**Hand-over note: visit to a police bomb disposal unit**

The unit wants a tracked bomb disposal robot with a handling arm. It is driven by radio with video and two-way sound, so that nobody has to walk up to a suspect object.

**Getting there**
- It must pass a doorway 850 mm clear. In the van it has 1,500 mm of length and 1,000 mm of height, and the ramp takes 250 kg.
- It must climb stairs of 40° with 200 mm risers, turn on the landings and keep up with a walker at 4 km/h.

**Working there**
- It must carry 11 kg at full reach, at least 1 m ahead of its running gear.
- It picks up from the floor, lifts to 1.8 m, and works to either side without turning the vehicle.
- It grips objects up to 250 mm across.
- The unit's other hand tools have the ISO 9409-1-50-4-M6 flange and must fit.
- The operator needs an all-round view from at least 1.2 m up, and close views of the work.

**Power and safety**
- The supply is 24 V. The unit keeps 12 V lead-acid batteries and chargers, wants an hour of mixed work on a charge, and changes batteries in the field.
- The arm must not drop when power fails. One stop button must halt everything without relying on software, while the video stays on.
- It works in rain and mud and is hosed down afterwards.

**Business**
- We expect 60 a year. It is a premium product: reliability sells it, not price.
- We are a small builder of special vehicles. We have machining, sheet-metal and welding shops, and subcontractors for castings, mouldings, gears, heat treatment, printed parts, rubber and electronics. Drives and controls can come from the usual catalogues.

The designer's answer:

**What the brief asks in numbers**

I take 226 kg, the sum of my assembly estimates, for the stairs. For tipping I take the lighter working figure of 200 kg. Three cases size the robot:
- **Stairs.** With 200 mm risers at 40°, the step edges lie 200/sin 40° = 311 mm apart. A track always rests on two edges only if its run exceeds 622 mm.
- **Full reach.** The payload alone gives 11 × 9.81 × 1.59 = 172 N·m at the shoulder.
- **Tipping** over the front with that load.

**1. Short main tracks and four swinging track arms**

A fixed track with a 700 mm run would rest on two edges. But its axles, 160 mm up, would meet a 200 mm riser below the edge, so it could not start the climb. I use a 460 mm wheelbase with a 320 mm flipper at each corner. Raised, a flipper lays a ramp on the first step. Lowered 9°, its tip touches the floor and the run becomes 1,092 mm. For landings the front pair swings up 75° and the rear pair 80°.

The flippers also settle tipping. On the main tracks alone, the loaded arm pulls with about 37 kg·m against 40. With the front tips down it is about 25 against 95. Full-reach lifts are therefore made with the tips down. A reach lock in the controller, not made yet, must reckon the arm's pull over the front wheels from the joint encoders, counting 11 kg in the hand and the hand as extended. While the front tips are up it must stop the arm at 20 kg·m, half of the 40 that hold the robot, and above that pull keep the tips from rising. The limit is for level ground; slopes are to be tested.

**2. One drive in each corner of the hull**

Two 280 mm track motors end to end need 560 mm, and the hull is 430 mm wide inside. So the track motors take two opposite corners and the flipper drives the other two. Each main track turns its second axle, and each axle turns its flipper track. A tie bar carries the swing across to the far flipper.

- **Tracks:** on a 45° stair each side needs 226 × 9.81 × sin 45° × 0.14/2 = 110 N·m. The 500 W motor, 29:1 gearhead and 15:19 chain give 45 N·m continuously and 150 at the peak. Stairs are short-time duty.
- **Flippers:** 200 W, a 40:1 worm, a 35:1 planetary and 19:29 spur gears give 480 N·m a pair. Rising on the tips with the arm loaded takes an estimated 460 at 200 kg and about 500 at 226. A slip clutch limits the drive to about 570 and gives way in hard landings.

**3. An arm that folds between the batteries**

A single 1.6 m boom would make the stowed robot over 2 m long. Links of 550 and 450 mm with a hand that extends 150 mm reach 1,593 mm from the shoulder and fold over the hull. The batteries stand on end in two towers, and the upper arm lies in the well between them, 5 mm from the wall. This raises 18 kg above the deck, but batteries change without opening the hull.

The links are welded 80 × 40 × 3 mm box tube in 6061. The shoulder's rated 400 N·m over a section modulus of 13,960 mm³ is 29 MPa, against a yield of about 105 beside the welds; their fatigue has to be worked out.

**4. Joint torque at full reach**

Own weights are estimates, to be tested.

| Joint | Payload + own weight | Rated | Drive |
|---|---|---|---|
| Shoulder | 172 + 208 = 380 N·m | 400 | 150 W, worm 40:1, planetary 55:1, tapered rollers |
| Elbow | 113 + 81 = 194 | 220 | 120 W, worm 15:1, strain wave 100:1, angular contact bearings |
| Wrist | 64 + 15 = 79 | 90 | 60 W, worm 15:1, strain wave 80:1, built-in cross rollers |

The elbow's strain wave set weighs 1.4 kg. The shoulder's planetary weighs 3.8 kg; at the elbow it would add 13 N·m to a shoulder with 20 to spare. All three joints and the wrist roll have spring brakes.

The turret gives 150 N·m on a four-point ring and turns ±90°. That moves the loaded arm across a side slope of about 23°. Without a brake the arm might swing there when power fails, so this motor has a spring brake too. The slope asks 150/(40 × 38) = 0.1 N·m of it, and it matches the motor's 0.25.

**5. A hand that takes other tools**

The roll spindle ends in the ISO flange, with the 6 H7 hole on the 50 mm circle that a tool's locating pin needs, and the gripper's motor sits inside the spindle. A screw and parallel links open the pads 300 mm. With a 36:1 gearhead the pads would press with 195 N when nearly shut. Holding 11 kg then needs a friction of 108/(2 × 195) = 0.28, which dry rubber gives. Wet, it may give barely 0.3, so for a twofold margin the pads must press with 2 × 108/(2 × 0.3) = 360 N. The gearhead is therefore 70:1, and the pads press with about 375 N when nearly shut and 425 N on a 40 mm object. It adds about 20 g, which takes 0.3 of the 20 N·m that the shoulder has to spare by estimate.

The extension's screw actuator gives 500 N; the load asks an estimated 420. A quick screw might run out when power fails with the hand pointing down, so this one is self-locking and holds 500 N unpowered. The payload and about 6 kg of slide and gripper ask 17 × 9.81 = 167 N.

**6. A mast that stows under the roof limit**

A fixed pole with the camera at 1.2 m breaks the 1,000 mm height. The eye must rise 465 mm, more than one stage can give from a 410 mm tube. Three tubes of 70, 60 and 50 mm give 610. A slip ring lets the camera pan without end. Two small cameras watch the hand and one the road.

**7. Power, stopping and cables**

- Two 12 V, 34 Ah batteries in series feed a 125 A breaker. A contactor supplies the motors.
- The stop button drops the contactor, applies the track brakes and cuts the bridges' gate drivers. The cameras are fed ahead of it.
- Arm cables run outside the links, tied to posts. They part at a deck plug, at slip rings in elbow and roll, and at a socket on the slide.

**8. Making sixty a year**

- **Laser and brake:** hull, decks and battery box. Hull sides are drilled in a jig after welding, because welding moves the holes.
- **Milling and turning:** carriers, joint housings, shafts and wheels. One worm box serves five axes, so 300 a year are alike.
- **Sand casting:** the two nose pods share one pattern, with the open side on the parting.
- **Gear cutting:** the swing pinion is case hardened, the other gears induction hardened.
- **Powder-printed PA12:** liners, elbow dome, camera hood and head cover, without tooling.
- **Moulding:** 360 tracks a year pay for two moulds. The rubber is cured onto bought aramid-corded belts that carry the pull.
- **Bought:** motors, reducers, worm sets, actuators, bearings, seals, slip rings, cameras and radio.

**9. Order of assembly**

1. Weld, drill and paint the hull; fit the nose.
2. Fit carriers, sleeves and axles, then the track and flipper drives from above.
3. Fit flippers, wheels and tracks; tension each track by its eccentric idler.
4. Fit the board tray with its heavy leads, then mast and decks, with the turret's drive and ring on the front deck.
5. Fit the head, then build the arm from shoulder to gripper.
6. Add the link box, radio, rails and other cables. Close the lid, fit the battery box and batteries, and zero the encoders.

For service, each battery lifts out by a strap behind its own cover. The deck lid carries the battery box, so the batteries come out before the lid is lifted off the electronics.

**10. Check against the brief**

| Target | Verdict |
|---|---|
| 850 mm doorway | Met: 760 over the wheel stubs |
| 1,500 × 1,000 mm stowed | Met: 1,320 × 903 |
| 250 kg | Not yet shown: 226 by estimate, under a tenth below; to be weighed |
| 40° stairs, landings | Torque met. Against tipping back, a central centre of gravity may lie (546 − 311)/tan 40° = 280 mm up at most; its height must be worked out. Grip, heat and turning to be tested |
| 4 km/h | Met: 92.5 rpm on a 140 mm pitch radius is 4.9 |
| 11 kg at full reach | Arm not yet shown: the shoulder's 5 % in hand rests on estimated weights, so the arm must be weighed, then tested with the tips down. Nor is the wet grip: 375 N at the pads against 360 leaves out friction in the links' pins, which must be worked out and the force measured |
| 1 m ahead | Met: 1,109 mm |
| Floor to 1.8 m, both sides | Met: the floor with the straight arm 19° down, about 2.1 m at full stretch, ±90°; at the sides the upper arm must stay above the rails and pods, and pulls with 380/9.81 = 39 kg·m against 211 × 0.355 = 75 |
| 250 mm grip, ISO flange | Grip met: 300 mm. Flange met: it has the standard's pilot, threads and pin hole. Changing tools is missed: the gripper's motor must be unsoldered. Its lead must get a plug for 1.6 A; which one fits behind the motor, in a room 30 mm wide and 37 mm long that the coiled lead also needs, has to be worked out |
| View from 1.2 m, all round, close views | Met: 1,345 mm |
| 24 V, field battery change | Met with batteries of 250 × 97 × 148 mm; the unit must be asked if its own are this size. Its 12 V chargers take them one by one; covers and terminals need hex keys |
| One hour's work | Not shown: 34 Ah allow under 34 A on average, and the tracks at rated torque take 52. The unit's mix of work is to be asked for, then tested |
| Arm holds without power | Met by sum for the turret's brake and the self-locking extension. Shoulder, elbow and wrist ask 380/(40 × 55) = 0.17, 0.13 and 0.07 N·m of their brakes; these ratings and the roll's are to be checked. The turret on a slope and the extension pointing down are to be tested |
| Stop without software, video on | Met by the circuit; to be tested |
| Radio, video, sound | Fitted on the robot; the operator's console is still to be designed, and range to be tested |
| Rain, mud, hosing | Seals and drains fitted; to be tested |
| Reliability | Life of bearings, gears and tracks to be worked out |
| Price | Not costed |

**Trade-offs and open points**
- The shoulder has only about 5 % in hand at full reach. At 226 kg, rising on the tips takes the flippers slightly above their rated torque, but not to their peak. Both stay open: an arm that asks over 400 N·m needs a stronger drive, and the flipper motors' heat must be reckoned.
- A 45° stair draws 2 × 61 + 4 = 126 A through the 125 A breaker, whose trip time must be checked; the brief's 40° draws about 115.
- The raised mast has about 7 mm of play at the head.
- Grip and extension have no position sensor; the operator works them by camera.
- Strength and holding cost speed: the gripper takes about 30 s from shut to fully open, and the extension 15 s for its stroke.
- Front flippers above 60° and a turret turned right must lock each other out.

The plug for the gripper's motor isn't in the model below yet. Plug, reach lock and turret lock must all be in before I release the robot.

design.py (build123d, millimetres) builds the pieces and their assembly, and ends with product, the parts list, where each made piece names the folder of its shop programs. Part 1 of 6:

FILE: design.py
"""Tracked bomb disposal robot: six tracks, two flipper pairs, an arm with a parallel gripper, and a camera mast."""

import math
from contextlib import contextmanager
from functools import cache

from build123d import *


def polar(r, angle, about=(0, 0)):
    return about[0] + r * math.cos(math.radians(angle)), about[1] + r * math.sin(math.radians(angle))


def circle_of(count, d, first=0, about=(0, 0)):
    return [polar(d / 2, first + 360 * k / count, about) for k in range(count)]


def corners(a, b, about=(0, 0)):
    return [(about[0] + i * a, about[1] + j * b) for i, j in ((1, 1), (-1, 1), (-1, -1), (1, -1))]


def mirrored(half):
    return [*half, *[(-u, *rest) for u, *rest in reversed(half)]]


# Standard parts
PITCH = {3: 0.5, 4: 0.7, 5: 0.8, 6: 1, 8: 1.25, 10: 1.5, 12: 1.75}
CLEAR = {3: 3.4, 4: 4.5, 5: 5.5, 6: 6.6, 8: 9, 10: 11}  # ISO 273, medium
CAP_HEAD = {3: (5.5, 2.5), 4: (7, 3), 5: (8.5, 4), 6: (10, 5), 8: (13, 6), 10: (16, 8)}  # ISO 4762: head, key
BUTTON_HEAD = {3: (5.7, 2), 4: (7.6, 2.5), 5: (9.5, 3), 6: (10.5, 4), 8: (14, 5), 10: (17.5, 6)}  # ISO 7380: head, key
SUNK_HEAD = 2.24  # ISO 10642: head over thread
KEY = {8: (2, 2, 1.2), 12: (4, 4, 2.5), 20: (6, 6, 3.5), 22: (6, 6, 3.5), 25: (8, 7, 4), 30: (8, 7, 4), 36: (4, 3, 1.5)}  # DIN 6885 by shaft: width, height, depth of seat
BEARINGS = {"6201": (12, 32, 10), "6203": (17, 40, 12), "6205": (25, 52, 15), "6802": (15, 24, 5), "6807": (35, 47, 7), "6809": (45, 58, 7), "6901": (12, 24, 6),
            "6904": (20, 37, 9), "7004": (20, 42, 12), "7008": (40, 68, 15), "22206": (30, 62, 20), "32008": (40, 68, 19)}  # bore, outside, width
NUTS = {5: (8, 4.7, 6.2), 6: (10, 5.2, 7), 8: (13, 6.8, 9.2)}  # ISO 4032 and ISO 7040: flats, height, height over the nylon insert
FITTED = {8: (6, 11, 13, 5.5, 4), 12: (10, 16, 18, 9, 6)}  # ISO 7379 by shoulder: thread, its length, head, its height, key
CIRCLIPS = {15: (14.3, 1, 3.6, 2.2, 1.7), 45: (42.5, 1.75, 6.7, 4.7, 2.5)}  # DIN 471 by shaft: groove, thickness, lug, back, eye
SMALL_BUSH = (8, 12, 8)  # ISO 2795: bore, outside, length
SPLINE_BORE, SPLINE_D, SPLINE_WIDE = 26, 32, 6  # ISO 14, 6 x 26 x 32
SLIP = 0.06  # taken off a pilot or a shaft that slides or runs
TIGHT, GEAR_TIGHT = 0.09, 0.06  # added to a bush that is pressed in, and to a shaft under a pressed gear or ring
SEAT = 0.011  # added to a shaft under a bearing, m5; the deep-groove bearings have C3 clearance
WHEEL_SEAT = 0.02  # taken off the bore round an outer ring that turns, N7
STILL_SEAT, ACETAL_SEAT = 0.01, 0.08  # taken off an axle whose inner rings stand still, g6; off a bore in acetal round an outer ring
END_FLOAT = 0.3  # along the axis, so that a pair of ball bearings isn't clamped across its balls
PLUG_PLAY = 0.15  # on each side of a plug in extruded tube
DOWEL_D, DOWEL_LONG, POST_THREAD, POST_HOLE = 5, 20, 3, 7  # ISO 2338; the stud of a cable tie post, and its blind hole's depth
ARM_DOWEL_D, ARM_DOWEL_LONG = 8, 30  # ISO 2338
GRIND = 0.3  # left on a diameter that is ground after hardening
LEAD_IN = 0.5

# Worm stage, shared by flippers, turret, shoulder, elbow and wrist. Z is the wheel's axis, from the mounting face; the worm lies along X
WORM_OFFSET, WORM_PITCH_D, WHEEL_D, WORM_RATIO, WAVE_WORM_RATIO = 35, 20, 53, 40, 15  # the lower ratio drives the strain wave gears of elbow and wrist
WORM_HALF, WORM_NECK, WORM_NEAR, WORM_FAR = 12, 14.5, -29.85, 18  # half the thread's length; the bearings' shoulders, which leave 0.15 of end play
WHEEL_FACE, WHEEL_FROM, WHEEL_TO, WHEEL_SHAFT, WHEEL_SHAFT_END = 12, 17, 38, 12, 52
CLUTCH_D, CLUTCH_FROM = 45, 5
BOX_HALF, BOX_BELOW, BOX_ABOVE, BOX_HIGH, BOX_CHAMBER, BOX_LID = 40, 33, 60, 50, 56, 4
BOX_SCREWS = [(33, 6), (-33, 6), (-24, -25), (24, -25)]
MOTOR_D, MOTOR_FLANGE, MOTOR_HOLES, TANG = 50, 6, 21, 4
MOTOR_LONG = {"Flipper": 150, "Turret": 115, "Shoulder": 130, "Elbow": 125, "Wrist": 105}
MOTOR_COVER, MOTOR_COVER_SIDE = (15, 33, 15, 27), {"Shoulder": -1, "Elbow": 1, "Wrist": -1}  # over the brushes: from and to, off the rear end; half width; height off the axis
ENCODER_SCREWS, ENCODER_D, ENCODER_HIGH = [(25, 0), (-25, 0)], 36, 12

# Hull
HULL_HALF, WALL, BELLY_Z, BELLY_THICK, BELLY_BEND = 225, 10, 105, 6, 9
HULL_END, BELLY_END, CHINE_Z, RIM_Z, DECK_Z, WELD_LAND = 355, 305, 165, 335, 345, 6
INSIDE = HULL_HALF - WALL
BELLY_PATH = [(-HULL_END, RIM_Z), (-HULL_END, CHINE_Z), (-BELLY_END, BELLY_Z), (BELLY_END, BELLY_Z), (HULL_END, CHINE_Z), (HULL_END, RIM_Z)]
LID_FROM, LID_TO, LID_THICK, LEDGE_WIDE, LEDGE_THICK = -75, 172, 8, 24, 10
RIM_X = HULL_HALF - WALL / 2
FRONT_SCREWS_Y, LID_SCREWS_Y, REAR_SCREWS_Y = (-340, -262, -184, -106), (-40, 50, 140), (180, 260, 340)
LEDGE_SCREWS_X, LEDGE_TIES_X = (-110, 110), (-165, -75, 0, 75, 165)
NOSE_WIDE, NOSE_X, NOSE_DEEP, NOSE_LOW, NOSE_BROW, NOSE_ROUND, NOSE_WALL = 188, 131, 66, 175, 316, 22, 5
NOSE_SCREWS = [(-50, 280), (50, 280)]
NOSE_TOP, COVER_THICK, HATCH, HATCH_SCREWS = DECK_Z - 3, 2.5, (132, 46), corners(58, 15)
BAND_WIDE, BAND_DEEP, BAND_SCREWS, BAND_BOLTS, DRIVE_CAMERA_Z = 48, 74, [(0, 316)], [(15, 243), (-15, 243)], 286
RAIL_Y, RAIL_SCREWS = 65, corners(20, 17, (0, 291))
TRAY_SCREWS, DRAINS = [(-10, 275), (110, 275)], [(0, -275), (0, 275)]
CAMERA_SPIGOT, CAMERA_FLAT = 12, 5

# Running gear. At each corner Z runs outward along the axle from the middle of the robot, and X toward that end of it
TRACKS_WIDE, WHEELBASE, AXLE_Z, FLIPPER_LONG = 710, 460, 160, 320
FLIPPER_RANGE = {-1: (-80, 75), 1: (-80, 80)}  # front and rear; the front tie bar stops short of the shoulder housing
TRACK_WIDE, TRACK_GAP, BELT_THICK, CLEAT_HIGH, CLEAT_FOOT, CLEAT_TOP, CORD = 55, 3, 12, 10, 26, 20, 2
PULLEY_R, TIP_R, IDLER_R, ROLLER_R = 138, 88, 45, 28
LUG_D, LUG_HIGH, LUG_HOLE, LUG_HOLES, LUG_GROOVE, MAIN_LUGS, FLIPPER_LUGS = 13, 7, 16, 24, 16, 51, 38
LUG_DRAFT, TRACK_DRAFT = 2, 0.25  # of the lugs' tops and of the track's inside, from its middle
CORD_WIDE, CORD_LANE = 16, 17  # a corded belt lies on each side of the lugs
LUG_PHASE = (-90 - math.degrees(WHEELBASE / 2 / (PULLEY_R + CORD))) % (360 / LUG_HOLES)
MAIN_LANE = TRACKS_WIDE / 2 - TRACK_WIDE - TRACK_GAP  # the face that a lane's pulleys and rollers stand on
FLIPPER_LANE = MAIN_LANE - TRACK_WIDE - TRACK_GAP
LANE, LANE_MIDDLE = TRACK_WIDE + TRACK_GAP, TRACK_GAP + TRACK_WIDE / 2
FLIPPER_IDLER, MAIN_IDLER_HIGH, ECCENTRIC, ECCENTRIC_D = (192, 121), 85, 5, 35
IDLER_BACK = -(IDLER_R + BELT_THICK + CLEAT_HIGH)
MAIN_WHEELS = [(0, 0, PULLEY_R), (-WHEELBASE / 2, MAIN_IDLER_HIGH, IDLER_BACK), (-WHEELBASE, 0, PULLEY_R)]
FLIPPER_WHEELS = [(0, 0, PULLEY_R), (FLIPPER_LONG, 0, TIP_R), (*FLIPPER_IDLER, IDLER_BACK)]
RUN_SLOPE = math.asin((PULLEY_R - TIP_R) / FLIPPER_LONG)
FLIPPER_ROLLERS = [(u, (u * math.sin(RUN_SLOPE) - PULLEY_R + ROLLER_R) / math.cos(RUN_SLOPE)) for u in (155, 222)]
ROLLER_AXLE_D, ROLLER_BEARINGS, IDLER_BEARINGS, AXLE_SCREW_SEAT, BLOCK_SCREWS_Z = 20, (3, 45), (3, 53), 48.5, (125, 195)
TIP_HOLES, TIP_HOLE_D, TIP_HOLE_CIRCLE, TIP_BEARINGS = 8, 26, 116, (7, 40)
TIE_D, TIE_WALL, TIE_HALF, TIE_SCREWS = 38, 4, 190, circle_of(4, 56, 45)

# Axle carriers and drives
CARRIER_FROM, CARRIER_HALF, CARRIER_HIGH, CARRIER_SPIGOT, CARRIER_SCREWS = 155, 72, 48, 92, corners(58, 33)
SLEEVE_D, BUSH_D, BUSH_LONG, SLEEVE_FROM, SLEEVE_TO, SLEEVE_BORE, SLEEVE_CIRCLE = 75, 80, 30, 152.8, 227, 46, 64
SLEEVE_SCREWS, MAST_DOWEL = circle_of(8, SLEEVE_CIRCLE, 22.5), (178, -36)
AXLE_BEARINGS, AXLE_D, PULLEY_BORE, SLEEVE_JOURNAL, SLEEVE_FILLET = (150, 212), 25, 30, SLEEVE_D - SLIP, 0.6  # the nickel brings the journal to h8
AXLE_SEAL, SLEEVE_WASHER = (36, 47, 7), (76.2, 95.2, 0.8)  # DIN 3760, and thrust washer TRA 4860: bore, outside, width
SLEEVE_BUSH, SLEEVE_SEAL, THRUST_RING = (SLEEVE_D + 0.05, BUSH_D + TIGHT, BUSH_LONG), (SLEEVE_JOURNAL, 85, 4), (75.4, 91, 2)  # ISO 3547 bush and lip seal as fitted, and ring: bore, outside, width
CARRIER_TO = HULL_HALF - 0.1
SLEEVE_SEAL_FROM = CARRIER_TO - SLEEVE_SEAL[2]
BRACKET_FROM, BRACKET_TO, POST_D, POST_FIT, CHAIN_TAKE_UP = 104, 114, 22, 12, (-1, 5)
CHAIN_PITCH, CHAIN_ROLLER, CHAIN_LINKS, CHAIN_CENTRES, CHAIN_Z, SPROCKET_WIDE = 12.7, 8.5, 40, 145.8, 130, 7  # ISO 606 08B
AXLE_TEETH, MOTOR_TEETH, SPROCKET_FROM = 19, 15, 118
CHAIN_WHEELS = [(u, 0, CHAIN_PITCH / 2 / math.sin(math.pi / teeth)) for u, teeth in ((0, AXLE_TEETH), (-CHAIN_CENTRES, MOTOR_TEETH))]
TRACK_MOTOR_D, TRACK_MOTOR_LONG, TRACK_MOTOR_PILOT, TRACK_MOTOR_SCREWS = 96, 280, 70, circle_of(4, 84, 45)
DRIVE_POSTS, SWING_POSTS = [(58, 33), (58, -22), (-60, 0)], [(-58, 33), (-14, 80), (58, -33)]
SWING_MODULE, SLEEVE_TEETH, PINION_TEETH, SWING_BACKLASH, SWING_FROM, PINION_RECESS, PINION_ANGLE = 3, 29, 19, 0.15, 115, 144, 45
SWING_TO, PINION_TO = SLEEVE_FROM - SLEEVE_WASHER[2], 150
PINION_AT = polar(SWING_MODULE * (SLEEVE_TEETH + PINION_TEETH) / 2, PINION_ANGLE)
PINION_JOURNAL, NEEDLE_D, NEEDLE_WIDE = 45, 52, 12  # DIN 618, HK 4512
NEEDLE_SEAT, SLEEVE_SEAT = NEEDLE_D - 0.05, BEARINGS["22206"][1] - 0.03  # R6 for a drawn cup in aluminium; P7 for an outer ring that turns under its load
PINION_BEARINGS = (BRACKET_TO - NEEDLE_WIDE, CARRIER_FROM)
PINION_ENDS, PINION_FLOAT = (PINION_BEARINGS[0] + 0.5, PINION_BEARINGS[1] + NEEDLE_WIDE - 0.5), 0.2
SWING_FACE, SWING_WALL, SWING_ROOM, SWING_SPIGOT, CARRIER_FLANGE_TO = 98, 8.5, 2, 19, 180
SWING_REDUCER_D, SWING_REDUCER_LONG, SWING_PILOT, SWING_MOTOR_RISE, SWING_RATIO = 115, 115, 68, 20, 35
SWING_SCREWS, SWING_REDUCER_HOLES = ([polar(50, angle - turn) for angle in (40, 120, 240, 320)] for turn in (0, PINION_ANGLE + SWING_MOTOR_RISE))

# Arm. In each link X runs along it, Y points to its underside, and Z to the robot's left, from the turret's middle plane
TURRET_Y, SHOULDER_HIGH, UPPER_ARM, FOREARM = -176, 160, 550, 450
TURRET_TURN, SHOULDER_RISE, ELBOW_BEND, WRIST_RISE = -6, 45, 70, 5
TURRET_RANGE, SHOULDER_RANGE, ELBOW_RANGE, WRIST_RANGE = (-90, 90), (-30, 180), (-170, 100), (-90, 90)  # from straight ahead
LINK_DEEP, LINK_WIDE, LINK_WALL, UPPER_ARM_Z, FOREARM_Z = 80, 40, 3, 62, -66
UPPER_TUBE, FORE_TUBE = (90, 475), (70, 385)
UPPER_TIES, FORE_TIES, VENT = (220, 430), (140, 270), 3.5
PEDESTAL_D, PEDESTAL_PILOT, PEDESTAL_WEB, RING_D, RING_BORE, RING_FROM, RING_TO, PLATE_FROM, PLATE_TO = 190, 120, 8, 180, 80, 20, 42, 45, 60
PEDESTAL_SCREWS, PLATE_SCREWS = circle_of(8, 160, 22.5), circle_of(8, 100)
TURRET_REDUCER_LONG, TURRET_REDUCER_SCREWS = 50, circle_of(4, 72)
CHEEK_FROM, CHEEK_TO, CHEEK_HALF, CHEEK_FOOT, CHEEK_TOE = 10, 44, 43, 16, 58
CHEEK_SCREWS, CHEEK_DOWELS, DRUM_DOWELS = corners(15, 58, (34, 0)), [(34, 58), (34, -58)], [(135, 50), (135, -50)]
ARM_SEAL, SEAL_BOSS_D, CHEEK_SEAL, DRUM_SEAL, DRUM_BEARING, SHOULDER_SHIM = (48, 68, 7), 80, 45, 103, 110.5, (58, 68, 0.5)
DRUM_D, DRUM_FROM, DRUM_FLOOR, DRUM_TO, DRUM_BORE, DRUM_FEET, DRUM_SCREWS = 198, 108, 132, 162, 160, corners(14, 50, (135, 0)), circle_of(8, 180, 22.5)
SHOULDER_SCREWS, SHOULDER_PILOT, SHOULDER_HEX, SUN_FROM, SUN_TO, QUILL_HEX = circle_of(8, 100, 22.5), 63, 32, 155, 168, 12
SHOULDER_CAP_D, SHOULDER_CAP_FROM, SHOULDER_CAP_SCREWS = 84, SUN_TO + 11, circle_of(8, 68)
TURRET_TIES, CHEEK_TIE = [(-80, 0), (-30, 75)], (-25, 27)
ELBOW_D, ELBOW_BORE, BARREL_FROM, ELBOW_WORM_Z, ELBOW_CAP_FACE, ELBOW_CAP_TO = 116, 88, -17, 32, 112, 131
WAVE_D, WAVE_CUP_D, WAVE_FROM, WAVE_TO, WAVE_CUP_TO = 110, 82, 66, 86, 97  # strain wave set of size 32, circular spline 110 x 20 with holes on 100
BARREL_SCREWS, ELBOW_SCREWS, ELBOW_PILOT = circle_of(8, 100), circle_of(6, 80, 30), 50
ELBOW_BEARINGS, ELBOW_HEX, ELBOW_SLEEVE, ELBOW_CABLE_WAY, CARRIER_START, ELBOW_HEX_TO = (-9, 110), 23, 36, 13, 85, 104
ELBOW_RING_LONG, ELBOW_RING_STUB, ELBOW_RING_SCREWS = 36, 26, [(14.5, 0), (-14.5, 0)]
OUTLET_AT, OUTLET_SCREWS, OUTLET_POSTS = (230, 22), [(36, 0), (-36, 0)], {"Red": 21, "Black": 7}
OUTLET_SPOTS = [(side * u, 0) for u in OUTLET_POSTS.values() for side in (1, -1)]
FORE_ROOT_D, DOME_HIGH, DOME_WALL, DOME_SEAT, DOME_ANGLES = 100, 28, 2.5, 19, (120, 240)
DOME_SCREWS = [polar(40, angle) for angle in DOME_ANGLES]
WRIST_D, WRIST_SEAT, SADDLE_FROM, SADDLE_TO = 110, 6, -24, -14
WRIST_UNIT_D, WRIST_BORE, WRIST_FLANGE, WRIST_OUTPUT_D = 107, 86, 16, 63  # strain wave unit of size 25, 107 x 52
WRIST_BACK = FOREARM_Z + WRIST_SEAT - WRIST_FLANGE
WRIST_SCREWS, SADDLE_SCREWS = circle_of(8, 96, 22.5), circle_of(4, 42, 45)

# Hand. Z runs forward from the wrist's axis along the middle of the tubes, X to the robot's left, Y up
HAND_TUBE, SLIDE_TUBE, TUBE_WALL, HAND_FROM, HAND_TO, SLIDE_FROM, SLIDE_TO, EXTENSION = 90, 80, 3, -195, 115, -180, 120, 150
LINER_LIP, LINER_PLAY, HAND_LINER, WIPER_THICK, WIPER_SQUEEZE = 3, 0.25, 40, 1.5, 0.2
TAIL_LONG, TAIL_PLAY, TAIL_WALL, TAIL_SOCKET = 12, 0.2, 10, (10, 10)
TAIL_FROM, TAIL_SCREW_Z = SLIDE_FROM - TAIL_LONG, SLIDE_FROM + TAIL_LONG / 2
SIDE_COVER, SIDE_COVER_SCREWS = (94, 42, 13), [(0, 39), (12, -27), (-12, -27)]  # length, width and corners
COLLAR_Z, COLLAR_THICK, COLLAR_OUT = 55, 12, 57
COLLAR_LEG = (HAND_TUBE / 2 + COLLAR_OUT) / 2
RAM_AT, RAM_FROM, RAM_TO, RAM_FEET = (33, 74), -125, 108, [(16, -COLLAR_Z), (50, -COLLAR_Z)]
ARM_CAMERA_X, ARM_CAMERA, ARM_CAMERA_FROM, ARM_CAMERA_TO, AIM_CAMERA_X, AIM_CAMERA_Y, AIM_KNOB_X = -7, 50, 15, 95, 6, -76, 36
ARM_CAMERA_SCREWS = [(ARM_CAMERA_X + side * 20, COLLAR_Z) for side in (1, -1)]
HAND_TIES = [(-24, -COLLAR_Z)]
ROLL_FROM, ROLL_TO, ROLL_FACE, ROLL_BEARINGS, ROLL_SCREW_Z, SPINDLE_FROM, SPINDLE_NECK = 70, 132, 150, (70, 125), 100, 0, 15
ROLL_MODULE, ROLL_GEAR_TEETH, ROLL_PINION_TEETH, ROLL_BACKLASH, ROLL_MOTOR_ANGLE = 1, 39, 17, 0.08, 225
ROLL_MOTOR_AT = polar(ROLL_MODULE * (ROLL_GEAR_TEETH + ROLL_PINION_TEETH) / 2, ROLL_MOTOR_ANGLE)
ROLL_MOTOR_SCREWS, ROLL_MOTOR_LONG, BULKHEAD_FROM, BULKHEAD_TO, SLIP_RING_LONG = circle_of(4, 26), 135, -12, -2, 28
GEAR_CASE_SIDE, GEAR_CASE_TO, GEAR_CASE_WEB = 72, 67, (16, 24)
GEAR_CASE_PILOT, CIRCLIP_ROOM = 66, 60  # DIN 471 asks 59.1 round the circlip
GEAR_CASE_SCREWS, GEAR_CASE_DOWELS = [(30, 30), (-30, 30), (30, -30)], [(-30, 10), (10, -30)]
FLANGE_D, FLANGE_PILOT, FLANGE_SCREWS, FLANGE_PIN = 63, 31.5, circle_of(4, 50, 45), (25, 0)  # ISO 9409-1-50-4-M6; the locating pin's hole is 6 H7

# Gripper. Z runs forward from the roll face, and the fingers open along X
GRIP_HALF, GRIP_WINDOW, GRIP_BACK, GRIP_FRONT, PALM_THICK, PALM_SCREWS = 25, 29, 12, 87.5, 10, corners(37, 14)
INNER_PIVOT, PIVOT_STEP, FINGER_LINK, LINK_EYE, LINK_THICK, LINK_PLAY, PIN_D = (38, 60), (24, -17), 125, 9, 6, 0.2, 8
CRANK, CRANK_LEVEL = 25, 35  # the crank points straight inward when its link is 35 degrees open
FINGER_LONG, BLADE_HALF, PAD_FACE, PAD_THICK, PAD_FROM, PAD_TO = 128, 16, 12, 3, 90, 126
NUT_HALF, GRIP_THREAD, GRIP_MOTOR_LONG, GRIP_MOTOR_SCREWS, GRIP_SLOT = 9, 12, 80, circle_of(4, 22), 21
THRUST_D, THRUST_WIDE = 21, 4  # AXK 0821 between two washers
PALM_TO = GRIP_FRONT + 2 * THRUST_WIDE + SMALL_BUSH[2]
GRIP_TIP = PALM_TO + 10.5
TOOL_D, TOOL_OUT, PAD_SQUEEZE = 40, 130, 0.3
LINK_OPEN, LINK_SHUT = (math.degrees(math.asin((half + PAD_FACE - INNER_PIVOT[0]) / FINGER_LINK)) for half in (TOOL_D / 2 - PAD_SQUEEZE, 0))
NUT_Z, NUT_SHUT = (INNER_PIVOT[1] + CRANK * math.sin(math.radians(angle - CRANK_LEVEL)) for angle in (LINK_OPEN, LINK_SHUT))
GRIP_CENTRE = INNER_PIVOT[1] + FINGER_LINK * math.cos(math.radians(LINK_OPEN)) + (PAD_FROM + PAD_TO) / 2

# Mast. Heights are above the floor
MAST_AT, MAST_LIFT, MAST_TUBES, MAST_LINER = (-178, 220), 610, (70, 60, 50), 80
MAST_FEET, MAST_TOPS = (222, 234, 250), (632, 640, 646)
MAST_FLOOR, STAGE_PLUG, STAGE_SCREWS, MAST_CAP_TO = AXLE_Z + CARRIER_HIGH, (238, 248), [(17, 17), (-17, -17)], 654
MAST_CAP_D = 100  # the camera passes 5 outside it at every pan and tilt
SOCKET_SIDE, SOCKET_HIGH, SOCKET_SCREWS = 94, 16, corners(42, 40)
FOOT_DOWEL = (-MAST_DOWEL[0] - MAST_AT[0], WHEELBASE / 2 + MAST_DOWEL[1] - MAST_AT[1])

# Head. Z is up from the mast's cap, and the camera looks along -Y
SPINDLE_FLANGE, SPINDLE_SCREWS, HEAD_BEARINGS, HEAD_WALL = 5, circle_of(4, 34, 45), (7, 20), (7, 33)
HEAD_X, HEAD_Y, HEAD_TOP, TILT_Z, COVER_WALL = (-48, 34), (-35, 72), 118, 81, 2.5
HEAD_MOTOR_SCREWS, HEAD_MOTOR_THICK, HEAD_MOTOR_REACH, COVER_SCREWS_Y = [(15, -15), (-15, -15), (15, 18), (-15, 18)], 24, 54, (-22, 58)
CAMERA_SIDE, CAMERA_WALL, CAMERA_HALF, CAMERA_PLUG, CAMERA_LIP, ZOOM_SCREWS = 88, 4, 70, 10, 4, [(18, 0), (-18, 0)]
BEZEL_THICK, BEZEL_SCREWS = 2, corners(33, 33)
LAMP_D, LAMP_HIGH, LAMP_STUD = 96, 120, 12
PAN_RING, PAN_SKIRT, PAN_SOCKET, CAP_WAY, HEAD_WAY, HEAD_TIE, CAMERA_TIE = (47, 93, 3.4), 2.6, 12, (45, 0), (20, 36), (2, 66), (-24, 24)

# Deck fittings
GROMMET_HOLE, GROMMET_BORE = 26, 19
ARM_SOCKET, POD_GLANDS, POWER_AT = (-180, -176), [(188, -112), (-188, -112)], (-70, 250)
COIL_D, COIL_TURNS, COIL_TAIL, CORD_D, CORD_PLUG = 30, 19.25, 18, 6, 40  # the mast's coiled cord
COIL_AT = (MAST_AT[0] + CAP_WAY[0] + COIL_D / 2, MAST_AT[1])  # inboard of the mast, away from the tracks and the raised flippers' tie bar
STOP_AT, CHARGE_AT, KEY_AT, CORD_SOCKET, PANEL_HOLE, LARGE_PANEL_HOLE = (180, 300), (110, 315), (55, 322), (-115, 202), 22.5, 32.5
ARM_THREAD, ARM_MOUTH, ARM_PLUG_D, ARM_PLUG_OUT = 40, 20, 46, 90  # circular connector M40
SOCKET_MOUTH, POWER_MOUTH = 12, (30, 0, 14)
CORD_FROM, CORD_TO = DECK_Z + SOCKET_MOUTH + CORD_PLUG, MAST_CAP_TO - PAN_SOCKET - CORD_PLUG
LINK_AT, LINK_BOX, LINK_TOP, LINK_LID, LINK_RODS, AERIALS = (169, 222), (80, 80), 470, 6, [(-4, 27), (-4, -27)], [(19, -25), (19, 25)]
LINK_DOOR, LINK_DOOR_SCREWS = (110, 70), corners(48, 28)
RADIO_FOOT, ROD_LONG = -98, 150
AERIAL_LONG = {"Aerial": 300, "Short aerial": 220}  # control and video. Each radiates from its last 70, one over the other and both over the battery towers
RAIL_X, RAIL_Z, RAIL_D, RAIL_WALL, RAIL_HALF, RAIL_BEND, RAIL_TURN, RAIL_END = 362, 350, 20, 4, 190, 60, 50, 35
RAIL_KNEE = RAIL_HALF + RAIL_BEND * math.tan(math.radians(RAIL_TURN / 2))
RAIL_TIP = polar(RAIL_KNEE - RAIL_HALF + RAIL_END, 90 + RAIL_TURN, (0, RAIL_KNEE))
BRACKET_WIDE, BRACKET_THICK, BRACKET_BEND, BRACKET_FOOT, GUSSET_TIP = 60, 6, 9, 263, 14
BRACKET_PATH = [(RAIL_X + 17, 265), (RAIL_X + 17, RAIL_Z - RAIL_D / 2), (HULL_HALF, RAIL_Z - RAIL_D / 2), (HULL_HALF, BRACKET_FOOT)]
POD_X, POD_WIDE, POD_HIGH, POD_DEEP, CAPSULE_Z, CAPSULE_D, POD_SCREWS = 262, 72, 132, 34, 96, 50, [(0, 11.5), (0, -11.5)]

# Battery box: a tower for each battery. The upper arm folds back into the well between them
BATTERY, BATTERY_X, BATTERY_POSTS, POST_HIGH = (250, 97, 148), 162, [(100, 0), (-100, 0)], 8  # size PC950, on end with its posts forward
CASE_HALF, CASE_FROM, CASE_TO, CASE_TOP, CASE_THICK, CASE_BEND, PANEL_THICK = 217, 3, 170, 603, 3, 4, 2
CASE_FLOOR, WELL_HALF, WELL_FLOOR = DECK_Z + CASE_THICK, 2 * BATTERY_X - CASE_HALF, 400
CASE_PATH = mirrored([(-CASE_HALF, CASE_TOP), (-CASE_HALF, DECK_Z)])
TUNNEL_PATH = [(CASE_TO, WELL_FLOOR), (CASE_FROM, WELL_FLOOR), (CASE_FROM, CASE_FLOOR)]
CASE_BLOCK, COVER_SCREWS, COVER_TOP_SCREW = (10, 20, 12), corners(47, 80, (0, 500)), (39, CASE_TO + PANEL_THICK + 5)
COVER_PATH = [(CASE_TO + PANEL_THICK + CASE_BLOCK[0], CASE_TOP + PANEL_THICK), (CASE_FROM - PANEL_THICK, CASE_TOP + PANEL_THICK), (CASE_FROM - PANEL_THICK, DECK_Z + 1)]
CASE_SCREWS, CASE_GROMMET, CASE_VENTS, CUSHION_THICK, SHIELD_THICK = corners(185, 68, (0, 87)), (80, 372), [(12, 555), (12, 540)], 6, 2
SIDE_PAD, SIDE_PADS, BUFFER, BUFFERS = (20, 60, 5), [(50, 460), (140, 460)], (12, 24, 22), [(43, 545), (-43, 545)]  # sizes when free, and places
STRAP_WIDE, STRAP_THICK = 25, 1
BREAKER_Z, BREAKER_NECKS, BREAKER_SCREWS = (430, 565), [(13, 500), (13, 455)], corners(23, 59, (33, 498))

# Electronics tray
TRAY_Z, TRAY_THICK, TRAY_Y, TRAY_NOTCH, TRAY_TONGUE, TRAY_SHIM, STANDOFF = 213, 3, (-76, 168), (-76, -14, 72), (76, 216), 2, 10
TRAY_PATH = mirrored([(TRAY_SHIM - INSIDE, 285), (TRAY_SHIM - INSIDE, TRAY_Z)])
BOARD_THICK, BOARD_INSET, STANDOFF_HOLE = 1.6, 5, 4.2
BOARDS = {"Controller": ((96, 140), [(152, -4)]), "Motor": ((66, 140), [(-166, -4), (-94, -4), (-22, -4)]), "Fuse": ((76, 140), [(58, -4)]), "Bridge": ((120, 76), [(146, 130), (-146, 130)])}  # size, places
CONTACTOR_AT, CONTACTOR_SCREWS, CONTACTOR_STUDS, CONTACTOR_HIGH = (42, 124), [(34, 0), (-34, 0)], [(13, 0), (-13, 0)], 48
TRAY_WAY, BRIDGE_AT, BRIDGE_REACH, HEAT_PAD = (144, 79), (0, 4), 21, (14, 26, 8)
FUSE_BLOCK_AT, FUSE_BLOCK_SCREWS, BUS_BAR_THICK = (28, 190), [(15, 0), (-15, 0)], 2
FUSE_STUDS, EARTH_STUDS = ([(x, y) for x in (-30, 0, 30)] for y in (-13, 13))  # the supply is in the middle of each row

# Wiring
ARM_BUNDLE, FORE_BUNDLE, HAND_BUNDLE, HEAD_BUNDLE, POD_BUNDLE, LUG_THICK = 13, 10, 9, 6.5, 2.8, 1
FEED_AMPS = {"LOGIC": 4, "ARM": 14, "TURRET": 16.5, "FLIPPERS": 22.5}  # with all of a branch's motors at their rated torque
STAIR_AMPS = 61  # a track motor on stairs of 45 degrees
CUT_LENGTHS = {  # the free length of each stretch, in the order of the harness's runs
    "Battery link": [315],
    "Breaker feed": [94],
    "Battery": [375, 315, 205],
    "Supply": [62, 165, 72],
    "Live feed": [59],
    "Switched feed": [61],
    "Return": [170],
    "Right feed": [89],
    "Right return": [160],
    "Left feed": [165],
    "Left return": [215],
    "Charge": [180, 170],
    "Logic feed": [90],
    "Arm feed": [315],
    "Turret feed": [240],
    "Flippers feed": [185],
    "Stop circuit": [60, 110, 155, 95],
    "Key switch": [215, 185],
    "Bus 1": [175],
    "Bus 2": [80],
    "Bus 3": [80],
    "Bus 4": [245],
    "Bus 5": [75],
    "Right track": [103, 89, 82, 90],
    "Left track": [275, 89, 82, 90],
    "Front flippers motor": [140, 90, 85],
    "Front flippers encoder": [180, 185, 210],
    "Rear flippers motor": [43, 110, 75],
    "Rear flippers encoder": [335, 240],
    "Turret motor": [190, 195, 165],
    "Turret encoder": [110, 245, 170],
    "Mast motor": [260],
    "Driving camera": [445],
    "Radio": [185, 100],
    "Sound": [70, 195, 240, 185, 80, 185],
    "Mast": [255, 160, 165, 85, 80],
    "Head": [36, 50, 65, 60, 210, 55, 125],
    "Arm socket": [135, 120, 105, 85, 150, 120, 150, 75, 170, 95, 95, 150, 110, 95, 265, 130],
    "Arm": [340, 165, 490, 275, 225, 95, 105, 64, 135, 175],
    "Forearm": [365, 160, 355, 140, 222, 165, 80, 215, 66, 205, 155, 480],
    "Slide": [180, 70, 190],
    "Gripper": [175],
}


# ---------------------------------------------------------------- Features
CENTRE = ((0, 0),)
CUT = Mode.SUBTRACT
ALONG_X = Plane.YZ  # points are (y, z)
ALONG_Y = Plane.ZX  # points are (z, x)


def outline(points, r=0):
    """A polygon with rounded corners; a third number on a point is its own radius."""
    area = sum(a[0] * b[1] - a[1] * b[0] for a, b in zip(points, [*points[1:], points[0]]))
    with BuildSketch() as sketch:
        Polygon(*[p[:2] for p in points][::1 if area > 0 else -1], align=None)
        for p in points:
            if radius := p[2] if len(p) > 2 else r:
                fillet(sketch.vertices().sort_by_distance((*p[:2], 0))[0], radius)
    return sketch.sketch


def oblong(u0, u1, v0, v1, r=0):
    return outline([(u0, v0), (u1, v0), (u1, v1), (u0, v1)], r)


def square(side, r=0):
    return oblong(-side / 2, side / 2, -side / 2, side / 2, r)


def hexagon(flats):
    return outline(circle_of(6, flats / math.cos(math.radians(30))))


def wrap(wheels):
    """The way of a belt anticlockwise round wheels (u, v, r); r is negative for one that presses on its back. For each: centre, r, the angle of the outward normal where it runs on, and the sweep."""
    normals = [math.degrees(math.atan2(b[1] - a[1], b[0] - a[0]) - math.acos((a[2] - b[2]) / math.dist(a[:2], b[:2]))) for a, b in zip(wheels, [*wheels[1:], wheels[0]])]
    return [(w[:2], w[2], on, (off - on) % 360 if w[2] > 0 else -((on - off) % 360)) for w, on, off in zip(wheels, [normals[-1], *normals], normals)]


def wrapped(wheels, grow=0):
    """The face inside such a belt: arcs and their tangents."""
    arcs = [[polar(r + grow, on + sweep * k / 2, centre) for k in range(3)] for centre, r, on, sweep in wrap(wheels)]
    with BuildSketch() as sketch:
        with BuildLine():
            for arc, following in zip(arcs, [*arcs[1:], arcs[0]]):
                ThreePointArc(*arc)
                Line(arc[2], following[0])
        make_face()
    return sketch.sketch


def stations(wheels, count, first, grow=0):
    """Evenly spaced (point, angle of the normal) along a belt, starting at the angle first on the first wheel."""
    turns, legs = wrap(wheels), []
    for (centre, r, on, sweep), (ahead, r2, on2, _) in zip(turns, [*turns[1:], turns[0]]):
        legs.append((math.radians(sweep) * (r + grow), math.dist(polar(r + grow, on2, centre), polar(r2 + grow, on2, ahead))))
    total, found = sum(map(sum, legs)), []
    for k in range(count):
        s = (math.radians((first - turns[0][2]) % 360) * (turns[0][1] + grow) + k * total / count) % total
        for (centre, r, on, sweep), (arc, run) in zip(turns, legs):
            if s < arc + run:
                angle = on + sweep * min(s / arc, 1)
                found.append((polar(max(s - arc, 0), angle + 90, polar(r + grow, angle, centre)), angle))
                break
            s -= arc + run
    return found


@cache
def gear_outline(module, teeth, backlash):
    """Involute teeth of 20 degrees, one of them on +X."""
    r, pressure = module * teeth / 2, math.radians(20)
    base, root, tip = r * math.cos(pressure), r - 1.25 * module, r + module
    involute = lambda a: math.tan(a) - a
    half = lambda q: math.degrees((math.pi * module / 2 - backlash) / (2 * r) + involute(pressure) - involute(math.acos(min(base / q, 1))))
    low = max(base, root)
    radii = [low + (tip - low) * (k / 4) ** 1.5 for k in range(5)]
    with BuildSketch() as sketch:
        with BuildLine():
            for k in range(teeth):
                a, step = 360 * k / teeth, 360 / teeth
                for side in (-1, 1):
                    Spline(*[polar(q, a + side * half(q)) for q in radii])
                    if root < base:
                        Line(polar(root, a + side * half(low)), polar(low, a + side * half(low)))
                ThreePointArc(polar(tip, a - half(tip)), polar(tip, a), polar(tip, a + half(tip)))
                ThreePointArc(polar(root, a + half(low)), polar(root, a + step / 2), polar(root, a + step - half(low)))
        make_face()
    return sketch.sketch


def folded(path, thick, radius):
    """The section of a sheet whose outside follows path, bending to the left."""
    ways = [math.degrees(math.atan2(b[1] - a[1], b[0] - a[0])) for a, b in zip(path, path[1:])]
    inner = []
    for p, before, after in zip(path, [ways[0], *ways], [*ways, ways[-1]]):
        bend = (after - before) % 360
        inner.append(polar(thick / math.cos(math.radians(bend / 2)), before + bend / 2 + 90, p))
    rounded = lambda points, r: [(*p, r if 0 < k < len(path) - 1 else 0) for k, p in enumerate(points)]
    return outline(rounded(path, radius + thick) + rounded(inner, radius)[::-1])


def pad(sketch, z0, z1, on=Plane.XY, mode=Mode.ADD):
    extrude(on.offset(z0) * sketch, amount=z1 - z0, dir=on.z_dir, mode=mode)


def pocket(sketch, z0, z1, on=Plane.XY):
    pad(sketch, z0, z1, on, CUT)


def boss(d, z0, z1, at=CENTRE, on=Plane.XY, mode=Mode.ADD):
    with Locations(*[on.location * Pos(u, v, (z0 + z1) / 2) for u, v in at]):
        Cylinder(d / 2, abs(z1 - z0), mode=mode)


def hole(d, z0, z1, at=CENTRE, on=Plane.XY):
    boss(d, z0, z1, at, on, CUT)


def bevel(d, wide, z, inward, at=CENTRE, on=Plane.XY):
    """A 90 degree cone at the mouth z of a hole; inward is the sign of the way into the metal."""
    deep = (wide - d) / 2
    with Locations(*[on.location * Pos(u, v, z + inward * deep / 2) for u, v in at]):
        Cone(*(wide / 2, d / 2)[::inward], deep, mode=CUT)


def seat(d, mouth, floor, at=CENTRE, on=Plane.XY):
    """A fitting bore with its lead-in."""
    hole(d, mouth, floor, at, on)
    bevel(d, d + 2 * LEAD_IN, mouth, 1 if floor > mouth else -1, at, on)


def countersunk(m, mouth, end, at=CENTRE, on=Plane.XY):
    hole(CLEAR[m], mouth, end, at, on)
    bevel(CLEAR[m], SUNK_HEAD * m, mouth, 1 if end > mouth else -1, at, on)


def turned(start, *steps):
    """A stepped round body along Z: from start, each step is (diameter, up to z). Outside corners are chamfered."""
    points, sizes = [(0, start)], [0, *[d for d, _ in steps], 0]
    for k, (d, end) in enumerate(steps):
        r, c = d / 2, min(LEAD_IN, (end - start) / 4)
        points += [(r - c, start), (r, start + c)] if d > sizes[k] + 3 * c else [(r, start)]
        points += [(r, end - c), (r - c, end)] if d > sizes[k + 2] + 3 * c else [(r, end)]
        start = end
    revolve(Plane.XZ * outline([*points, (0, start)]), Axis.Z)


def slot(u0, u1, wide, v=0):
    with BuildSketch() as sketch:
        with Locations(((u0 + u1) / 2, v)):
            SlotOverall(u1 - u0, wide)
    return sketch.sketch


def keyway_top(d):
    return d / 2 + KEY[d][1] - KEY[d][2] + 0.3


def keyed_bore(d, z0, z1):
    seat(d, z0, z1)
    pocket(oblong(0, keyway_top(d), -KEY[d][0] / 2, KEY[d][0] / 2), z0, z1)


def key_seat(d, z0, z1):
    pocket(Rot(0, 0, 90) * slot(z0, z1, KEY[d][0]), d / 2 - KEY[d][2], d, ALONG_X)


def fitted_key(d, z0, z1):
    wide, high, sunk = KEY[d]
    pad(Rot(0, 0, 90) * slot(z0, z1, wide), d / 2 - sunk, d / 2 - sunk + high, ALONG_X)


def spline_star(tip=SPLINE_D / 2):
    """The corners of six straight-sided splines that meet in the middle."""
    half = SPLINE_WIDE / 2
    return [p for a in range(0, 360, 60) for p in (polar(half, a - 90, polar(tip, a)), polar(half, a + 90, polar(tip, a)), polar(SPLINE_WIDE, a + 30))]


def splined_bore(z0, z1):
    seat(SPLINE_BORE, z0, z1)
    pocket(outline(spline_star()), z0, z1)


def splines(z0, z1):
    pad(outline(spline_star(SPLINE_D / 2 - 0.3)), z0, z1)


# ---------------------------------------------------------------- Standard parts
@cache
def make_cap_screw(m, length):
    head, key = CAP_HEAD[m]
    with BuildPart() as part:
        boss(m, -length, 0)
        boss(head, 0, m)
        pocket(hexagon(key), 0.45 * m, m)
    return part.part


@cache
def make_button_screw(m, length):
    head, key = BUTTON_HEAD[m]
    high = 0.55 * m
    with BuildPart() as part:
        revolve(Plane.XZ * outline([(0, -length), (m / 2, -length), (m / 2, 0), (head / 2, 0), (0.46 * head, 0.4 * high), (0.62 * key, high), (0, high)]), Axis.Z)
        pocket(hexagon(key), 0.3 * high, high)
    return part.part


@cache
def make_sunk_screw(m, length):
    rim = SUNK_HEAD * m / 2
    with BuildPart() as part:
        revolve(Plane.XZ * outline([(0, -length), (m / 2, -length), (m / 2, m / 2 - rim), (rim, 0), (0, 0)]), Axis.Z)
        pocket(hexagon(BUTTON_HEAD[m][1]), -0.44 * m, 0)
    return part.part


@cache
def make_set_screw(m, length):
    with BuildPart() as part:
        turned(-length, (m, 0))
        pocket(hexagon(m / 2), -m / 2, 0)
    return part.part


@cache
def make_nut(m, locking=True):
    flats, high, top = NUTS[m]
    with BuildPart() as part:
        pad(hexagon(flats), 0, high)
        if locking:
            boss(0.88 * flats, high, top)
        hole(m, 0, top)
    return part.part


@cache
def make_fitted_screw(d, length):
    m, thread, head, high, key = FITTED[d]
    with BuildPart() as part:
        turned(-length - thread, (m, -length), (d - 0.02, 0), (head, high))
        pocket(hexagon(key), 0.45 * high, high)
    return part.part


@cache
def make_dowel(d=DOWEL_D, length=DOWEL_LONG):
    with BuildPart() as part:
        turned(0, (d, length))
    return part.part


@cache
def make_bearing_ring(number, outer):
    """All deep-groove bearings are sealed on both sides (2RS) and greased for life."""
    bore, outside, wide = BEARINGS[number]
    race = bore + 0.32 * (outside - bore)
    with BuildPart() as part:
        boss(outside if outer else race, 0, wide)
        hole(race + 0.4 if outer else bore, 0, wide)
    return part.part


@cache
def make_key(d, length):
    with BuildPart() as part:
        fitted_key(d, 0, length)
    return part.part


@cache
def make_ring(bore, outside, thick):
    with BuildPart() as part:
        boss(outside, 0, thick)
        if bore:
            hole(bore, 0, thick)
    return part.part


@cache
def make_circlip(d):
    """The ring is widest at its back and tapers to the two lugs."""
    groove, thick, lug, back, eye = CIRCLIPS[d]
    r = groove / 2
    with BuildPart() as part:
        boss(groove + 1.5 * back, 0, thick, [(-back / 4, 0)])
        pad(oblong(0, r + lug, -lug - 1, lug + 1), 0, thick)
        boss(groove + 2 * lug, 0, thick, mode=Mode.INTERSECT)
        hole(groove, 0, thick)
        pocket(oblong(0, d, -1, 1), 0, thick)
        hole(eye, 0, thick, [polar(r + lug / 2, side * math.degrees((lug / 2 + 1) / (r + lug / 2))) for side in (1, -1)])
    return part.part


@cache
def make_e_clip(groove, outside, thick, gap):
    with BuildPart() as part:
        boss(outside, 0, thick)
        hole(groove, 0, thick)
        pocket(oblong(0, outside, -gap / 2, gap / 2), 0, thick)
    return part.part


# ---------------------------------------------------------------- Worm stage
def worm_bores(level):
    """The worm's bore and the motor's holes, from the -X face, and the grease filler over the mesh."""
    axis = (WORM_OFFSET, level)
    seat(24, -BOX_HALF, WORM_FAR + 6, [axis], ALONG_X)
    hole(20, WORM_FAR, WORM_FAR + 8, [axis], ALONG_X)
    hole(4, -BOX_HALF, 11 - BOX_HALF, corners(MOTOR_HOLES, MOTOR_HOLES, axis), ALONG_X)
    hole(6, BOX_ABOVE, WORM_OFFSET, [(level, 0)], ALONG_Y)


def box_outline(top):
    return outline(mirrored([(BOX_HALF - 10, -BOX_BELOW), (BOX_HALF, 10 - BOX_BELOW), (BOX_HALF, top, 1)]), 4)


@cache
def make_worm_box():
    with BuildPart() as part:
        pad(box_outline(BOX_ABOVE), 0, BOX_HIGH)
        seat(BOX_CHAMBER, BOX_HIGH, 0)
        bevel(BOX_CHAMBER, BOX_CHAMBER + 1, 0, 1)
        hole(CLEAR[4], 0, BOX_HIGH, BOX_SCREWS)
        worm_bores(BOX_HIGH / 2)
    return part.part


@cache
def make_worm_box_lid():
    top = BOX_HIGH + BOX_LID
    with BuildPart() as part:
        pad(box_outline(BOX_BELOW), BOX_HIGH, top)
        boss(BOX_CHAMBER - SLIP, WHEEL_TO, BOX_HIGH)
        chamfer(part.edges().sort_by(Axis.Z)[0], LEAD_IN)
        seat(32, WHEEL_TO, WHEEL_TO + 10)
        hole(22, WHEEL_TO, top)
        hole(CLEAR[4], BOX_HIGH, top, BOX_SCREWS)
        hole(3, top, top - 8, ENCODER_SCREWS)
    return part.part


@cache
def make_worm():
    """Case-hardened and ground. Worm and wheel are a matched set, drawn at their pitch surfaces"""
    with BuildPart() as part:
        turned(WORM_NEAR - 6, (12 + SEAT, WORM_NEAR), (WORM_NECK, -WORM_HALF), (WORM_PITCH_D - 0.2, WORM_HALF), (WORM_NECK, WORM_FAR), (12 + SEAT, WORM_FAR + 6))
        pocket(oblong(-7, 7, -TANG / 2, TANG / 2), WORM_NEAR - 6, WORM_NEAR - 0.15)
    return part.part


def throated_rim(middle):
    """The bronze rim wraps round the worm, so that the flanks touch along lines."""
    boss(WHEEL_D, middle - WHEEL_FACE / 2, middle + WHEEL_FACE / 2)
    with Locations((0, 0, middle)):
        Torus(WORM_OFFSET, WORM_PITCH_D / 2, mode=CUT)


@cache
def make_worm_wheel():
    with BuildPart() as part:
        turned(WHEEL_FROM, (24, WHEEL_TO - 2), (18.4, WHEEL_TO))
        throated_rim(BOX_HIGH / 2)
        keyed_bore(WHEEL_SHAFT, WHEEL_FROM, WHEEL_TO)
    return part.part


@cache
def make_clutch_wheel():
    """Its rim is clamped between two friction linings by disc springs and a nut, and slips at 12 N m when the robot lands on its flippers."""
    with BuildPart() as part:
        turned(CLUTCH_FROM, (CLUTCH_D - 7, CLUTCH_FROM + 6), (CLUTCH_D - 3, WHEEL_FROM - 2), (CLUTCH_D, WHEEL_TO - 3), (18.4, WHEEL_TO))
        throated_rim(BOX_HIGH / 2)
        hole(17, CLUTCH_FROM, WHEEL_FROM)
        keyed_bore(WHEEL_SHAFT, WHEEL_FROM, WHEEL_TO)
    return part.part


@cache
def make_motor(axis):
    long = MOTOR_LONG[axis]
    with BuildPart() as part:
        turned(-long, (MOTOR_D - 4, 14 - long), (MOTOR_D, -MOTOR_FLANGE - 8), (MOTOR_D - 3, -MOTOR_FLANGE))
        pad(square(MOTOR_D, 4), -MOTOR_FLANGE, 0)
        boss(24 - SLIP, 0, 4)
        hole(19, 1, 4)
        hole(8.1, -30.5, 4)
        hole(CLEAR[4], -MOTOR_FLANGE, 0, corners(MOTOR_HOLES, MOTOR_HOLES))
        if side := MOTOR_COVER_SIDE.get(axis):  # the weatherproof kind has a screwed cover and a band over its seam
            start, end, half, high = MOTOR_COVER
            pad(oblong(start - long, end - long, -half, half, 4), 0, side * high, ALONG_Y)
            boss(5, 0, side * (high + 1.5), [((start + end) / 2 - long, x) for x in (half - 4, 4 - half)], ALONG_Y)
            boss(MOTOR_D + 1.2, -long / 2, 5 - long / 2)
    return part.part


@cache
def make_motor_shaft():
    with BuildPart() as part:
        boss(8, -30, 9.6)
        for side in (1, -1):
            pocket(oblong(-5, 5, side * (TANG - SLIP / 2) / 2, side * 5), 3.5, 10)
    return part.part


@cache
def make_reducer_input():
    with BuildPart() as part:
        turned(-20, (16, WHEEL_FROM), (WHEEL_SHAFT + SEAT, WHEEL_SHAFT_END))
        fitted_key(WHEEL_SHAFT, WHEEL_FROM + 2, WHEEL_TO - 3)
    return part.part


def reducer_back():
    """A planetary unit's input face at z = 0: spigot and holes for the worm box."""
    boss(BOX_CHAMBER - SLIP, 0, 3)
    hole(16.1, -12, 3)
    hole(4, 0, -10, BOX_SCREWS)


@cache
def make_encoder():
    with BuildPart() as part:
        turned(0, (58, 3), (ENCODER_D, ENCODER_HIGH))
        hole(14, 0, 2.5)
        hole(CLEAR[3], 0, 3, ENCODER_SCREWS)
    return part.part


# ---------------------------------------------------------------- Hull
def rim_screws(rows):
    return [(side * RIM_X, y) for side in (1, -1) for y in rows]


def rail_screws():
    return [(end * RAIL_Y + y, z) for end in (1, -1) for y, z in RAIL_SCREWS]

@cache
def make_hull_side(side):
    """Lies in the robot's Y and Z; side is the sign of its outer face."""
    outer, inner = (WALL, 0)[::side]
    axles = [(end * WHEELBASE / 2, AXLE_Z) for end in (1, -1)]
    with BuildPart() as part:
        pad(outline(mirrored([(BELLY_END + 3, BELLY_Z - WELD_LAND, 20), (HULL_END, CHINE_Z - 10, 20), (HULL_END, RIM_Z, 1)])), 0, WALL)
        hole(CARRIER_SPIGOT + 0.4, 0, WALL, axles)
        countersunk(8, outer, inner, [(y + u, z + v) for y, z in axles for u, v in CARRIER_SCREWS])
        hole(CLEAR[8], 0, WALL, [(0, z) for z in BLOCK_SCREWS_Z])
        hole(6, 0, WALL, rail_screws())
        hole(5, 0, WALL, TRAY_SCREWS)
        hole(5, RIM_Z, RIM_Z - 17, [(WALL / 2, y) for y in FRONT_SCREWS_Y + LID_SCREWS_Y + REAR_SCREWS_Y], ALONG_Y)
    return part.part


def make_left_hull_side():
    return make_hull_side(1)


def make_right_hull_side():
    return make_hull_side(-1)


def nose_screws():
    return [(side * NOSE_X + x, z) for side in (1, -1) for x, z in NOSE_SCREWS] + BAND_SCREWS


@cache
def make_belly():
    with BuildPart() as part:
        pad(folded(BELLY_PATH, BELLY_THICK, BELLY_BEND), -INSIDE, INSIDE, ALONG_X)
        hole(CLEAR[6], HULL_END, HULL_END - BELLY_THICK, nose_screws() + BAND_BOLTS, Plane.XZ)
        hole(16, HULL_END, HULL_END - BELLY_THICK, [(0, DRIVE_CAMERA_Z)], Plane.XZ)
        hole(12, BELLY_Z, BELLY_Z + BELLY_THICK, DRAINS)
    return part.part


@cache
def make_drain():
    """Lets water out of the hull, and none in"""
    with BuildPart() as part:
        turned(-BELLY_THICK, (12, 0))
        pad(hexagon(17), 0, 5)
        hole(6, -BELLY_THICK, 4)
        hole(2, -10, 10, [(2.5, 0)], ALONG_Y)
    return part.part


def nose_form(inset):
    half, draft = NOSE_WIDE / 2 - inset, 3
    with BuildPart() as form:
        loft([oblong(-half, half, NOSE_LOW + inset, NOSE_TOP - inset), up(NOSE_DEEP - inset) * oblong(draft - half, half - draft, NOSE_LOW + inset + draft, NOSE_BROW - inset / 2)], ruled=True)
        fillet([edge for edge in form.edges() if edge.center().Z > 1], NOSE_ROUND - inset)
    return form.part


def nose_bosses(mode=Mode.ADD):
    ceiling = NOSE_DEEP - NOSE_WALL
    with BuildPart() as post:
        revolve(Plane.XZ * outline([(0, 0), (6.5, 0), (8.5, ceiling, 3), (12, ceiling), (12, ceiling + 2), (0, ceiling + 2)]), Axis.Z)
    with Locations(*NOSE_SCREWS):
        add(post.part, mode=mode)


def hatch_plane():
    """On the sloping top of a nose pod."""
    slope = math.degrees(math.atan2(NOSE_TOP - NOSE_BROW, NOSE_DEEP))
    return Plane(Pos(0, NOSE_TOP) * Rot(slope - 90, 0, 0) * Pos(0, -HATCH[1] / 2 - 6))


@cache
def make_cover_plate(size, m, *spots):
    with BuildPart() as part:
        pad(oblong(-size[0] / 2, size[0] / 2, -size[1] / 2, size[1] / 2, 4), 0, COVER_THICK)
        hole(CLEAR[m], 0, COVER_THICK, spots)
    return part.part


def make_nose_hatch():
    return make_cover_plate(HATCH, 4, *HATCH_SCREWS)


@cache
def make_nose_pod():
    """One half of the rounded nose; Z points forward from the hull's front wall."""
    with BuildPart() as part:
        add(nose_form(0))
        add(nose_form(NOSE_WALL), mode=CUT)
        nose_bosses()
        hole(6, 0, 18, NOSE_SCREWS)
        hole(4, 0, -2 * NOSE_WALL, HATCH_SCREWS, hatch_plane())
        hole(20, 0, -2 * NOSE_WALL, on=hatch_plane())  # for rinsing it out
    return part.part


def camera_socket(front, back, half, way_out, y=0):
    """Takes a bullet camera: room for its body, the seat for its spigot with a set screw from the -X face, and a way out for the lead."""
    hole(29, front, front - 50, [(0, y)])
    hole(CAMERA_SPIGOT + 0.1, front - 50, front - 60, [(0, y)])
    hole(way_out, front - 60, back, [(0, y)])
    hole(5, -half, 0, [(y, front - 55)], ALONG_X)
    hole(CLEAR[5], -half, -CAMERA_FLAT - 10, [(y, front - 55)], ALONG_X)


@cache
def make_nose_band():
    """Holds the driving camera; the fork below it takes a tow pin."""
    eye, half = (165, 42), BAND_WIDE / 2
    with BuildPart() as part:
        pad(outline([(DECK_Z - 6, 0, 0), (DECK_Z - 12, BAND_DEEP, 28), (222, BAND_DEEP, 12), (205, 58, 12), (148, 58, 15), (148, 26, 15), (205, 26, 12), (205, 0, 0)]), -half, half, ALONG_X)
        pocket(oblong(-13, 13, 130, 222, 12), 0, BAND_DEEP)
        hole(14, -half, half, [eye], ALONG_X)
        camera_socket(BAND_DEEP, 0, half, 16, DRIVE_CAMERA_Z)
        hole(6, 0, 18, BAND_SCREWS)
        hole(CLEAR[6], 0, BAND_DEEP, BAND_BOLTS)
    return part.part


@cache
def make_bullet_camera():
    """The flat on its spigot keeps the image upright."""
    with BuildPart() as part:
        turned(-10, (CAMERA_SPIGOT, 0), (28, 52))
        pocket(oblong(-CAMERA_SPIGOT, -CAMERA_FLAT, -6, 6), -8, -2)
        hole(20, 50, 52)
    return part.part


# ---------------------------------------------------------------- Axles and their drives
def carrier_features(posts, deep):
    boss(CARRIER_SPIGOT, INSIDE, CARRIER_TO)
    seat(SLEEVE_SEAL[1], CARRIER_TO, SLEEVE_SEAL_FROM)
    seat(BUSH_D, SLEEVE_SEAL_FROM, CARRIER_FROM)
    bevel(BUSH_D, BUSH_D + 1, CARRIER_FROM, 1)
    hole(8, INSIDE, INSIDE - 20, CARRIER_SCREWS)
    hole(10, CARRIER_FROM, CARRIER_FROM + deep, posts)


@cache
def make_drive_carrier():
    with BuildPart() as part:
        pad(oblong(-CARRIER_HALF, CARRIER_HALF, -CARRIER_HIGH, CARRIER_HIGH, 14), CARRIER_FROM, INSIDE)
        carrier_features(DRIVE_POSTS, 25)
        hole(DOWEL_D, -CARRIER_HIGH, DOWEL_LONG / 2 - CARRIER_HIGH, [MAST_DOWEL], ALONG_Y)
    return part.part


def gear_room(teeth):
    return SWING_MODULE * (teeth / 2 + 1) + SWING_ROOM


def swing_joint_face(left, right):
    """Where the flipper drive's bracket stands on its carrier: from these two corners round the pinion and the upper screw."""
    return wrapped([left, right, (*PINION_AT, gear_room(PINION_TEETH) + SWING_WALL), (*SWING_POSTS[1], POST_D / 2 + 1)])


@cache
def make_swing_carrier():
    with BuildPart() as part:
        pad(oblong(-CARRIER_HALF, CARRIER_HALF, -CARRIER_HIGH, CARRIER_HIGH, 14), CARRIER_FROM, INSIDE)
        pad(swing_joint_face(*[(*spot, 14) for spot in corners(CARRIER_HALF - 14, CARRIER_HIGH - 14)[1::2]]), CARRIER_FROM, CARRIER_FLANGE_TO)
        for turn in (0, 180):
            pocket(Rot(0, 0, turn) * oblong(CARRIER_SPIGOT / 2 + 6, 2 * CARRIER_HALF, -20, 20, 12), CARRIER_FLANGE_TO, INSIDE)
        carrier_features(SWING_POSTS, 31)
        hole(POST_FIT, CARRIER_FROM, CARRIER_FROM + 11, SWING_POSTS)
        seat(NEEDLE_SEAT, CARRIER_FROM, CARRIER_FROM + NEEDLE_WIDE, [PINION_AT])
        hole(PINION_JOURNAL + 1, CARRIER_FROM, CARRIER_FLANGE_TO - 4, [PINION_AT])
    return part.part


def make_thrust_ring():
    return make_ring(*THRUST_RING)
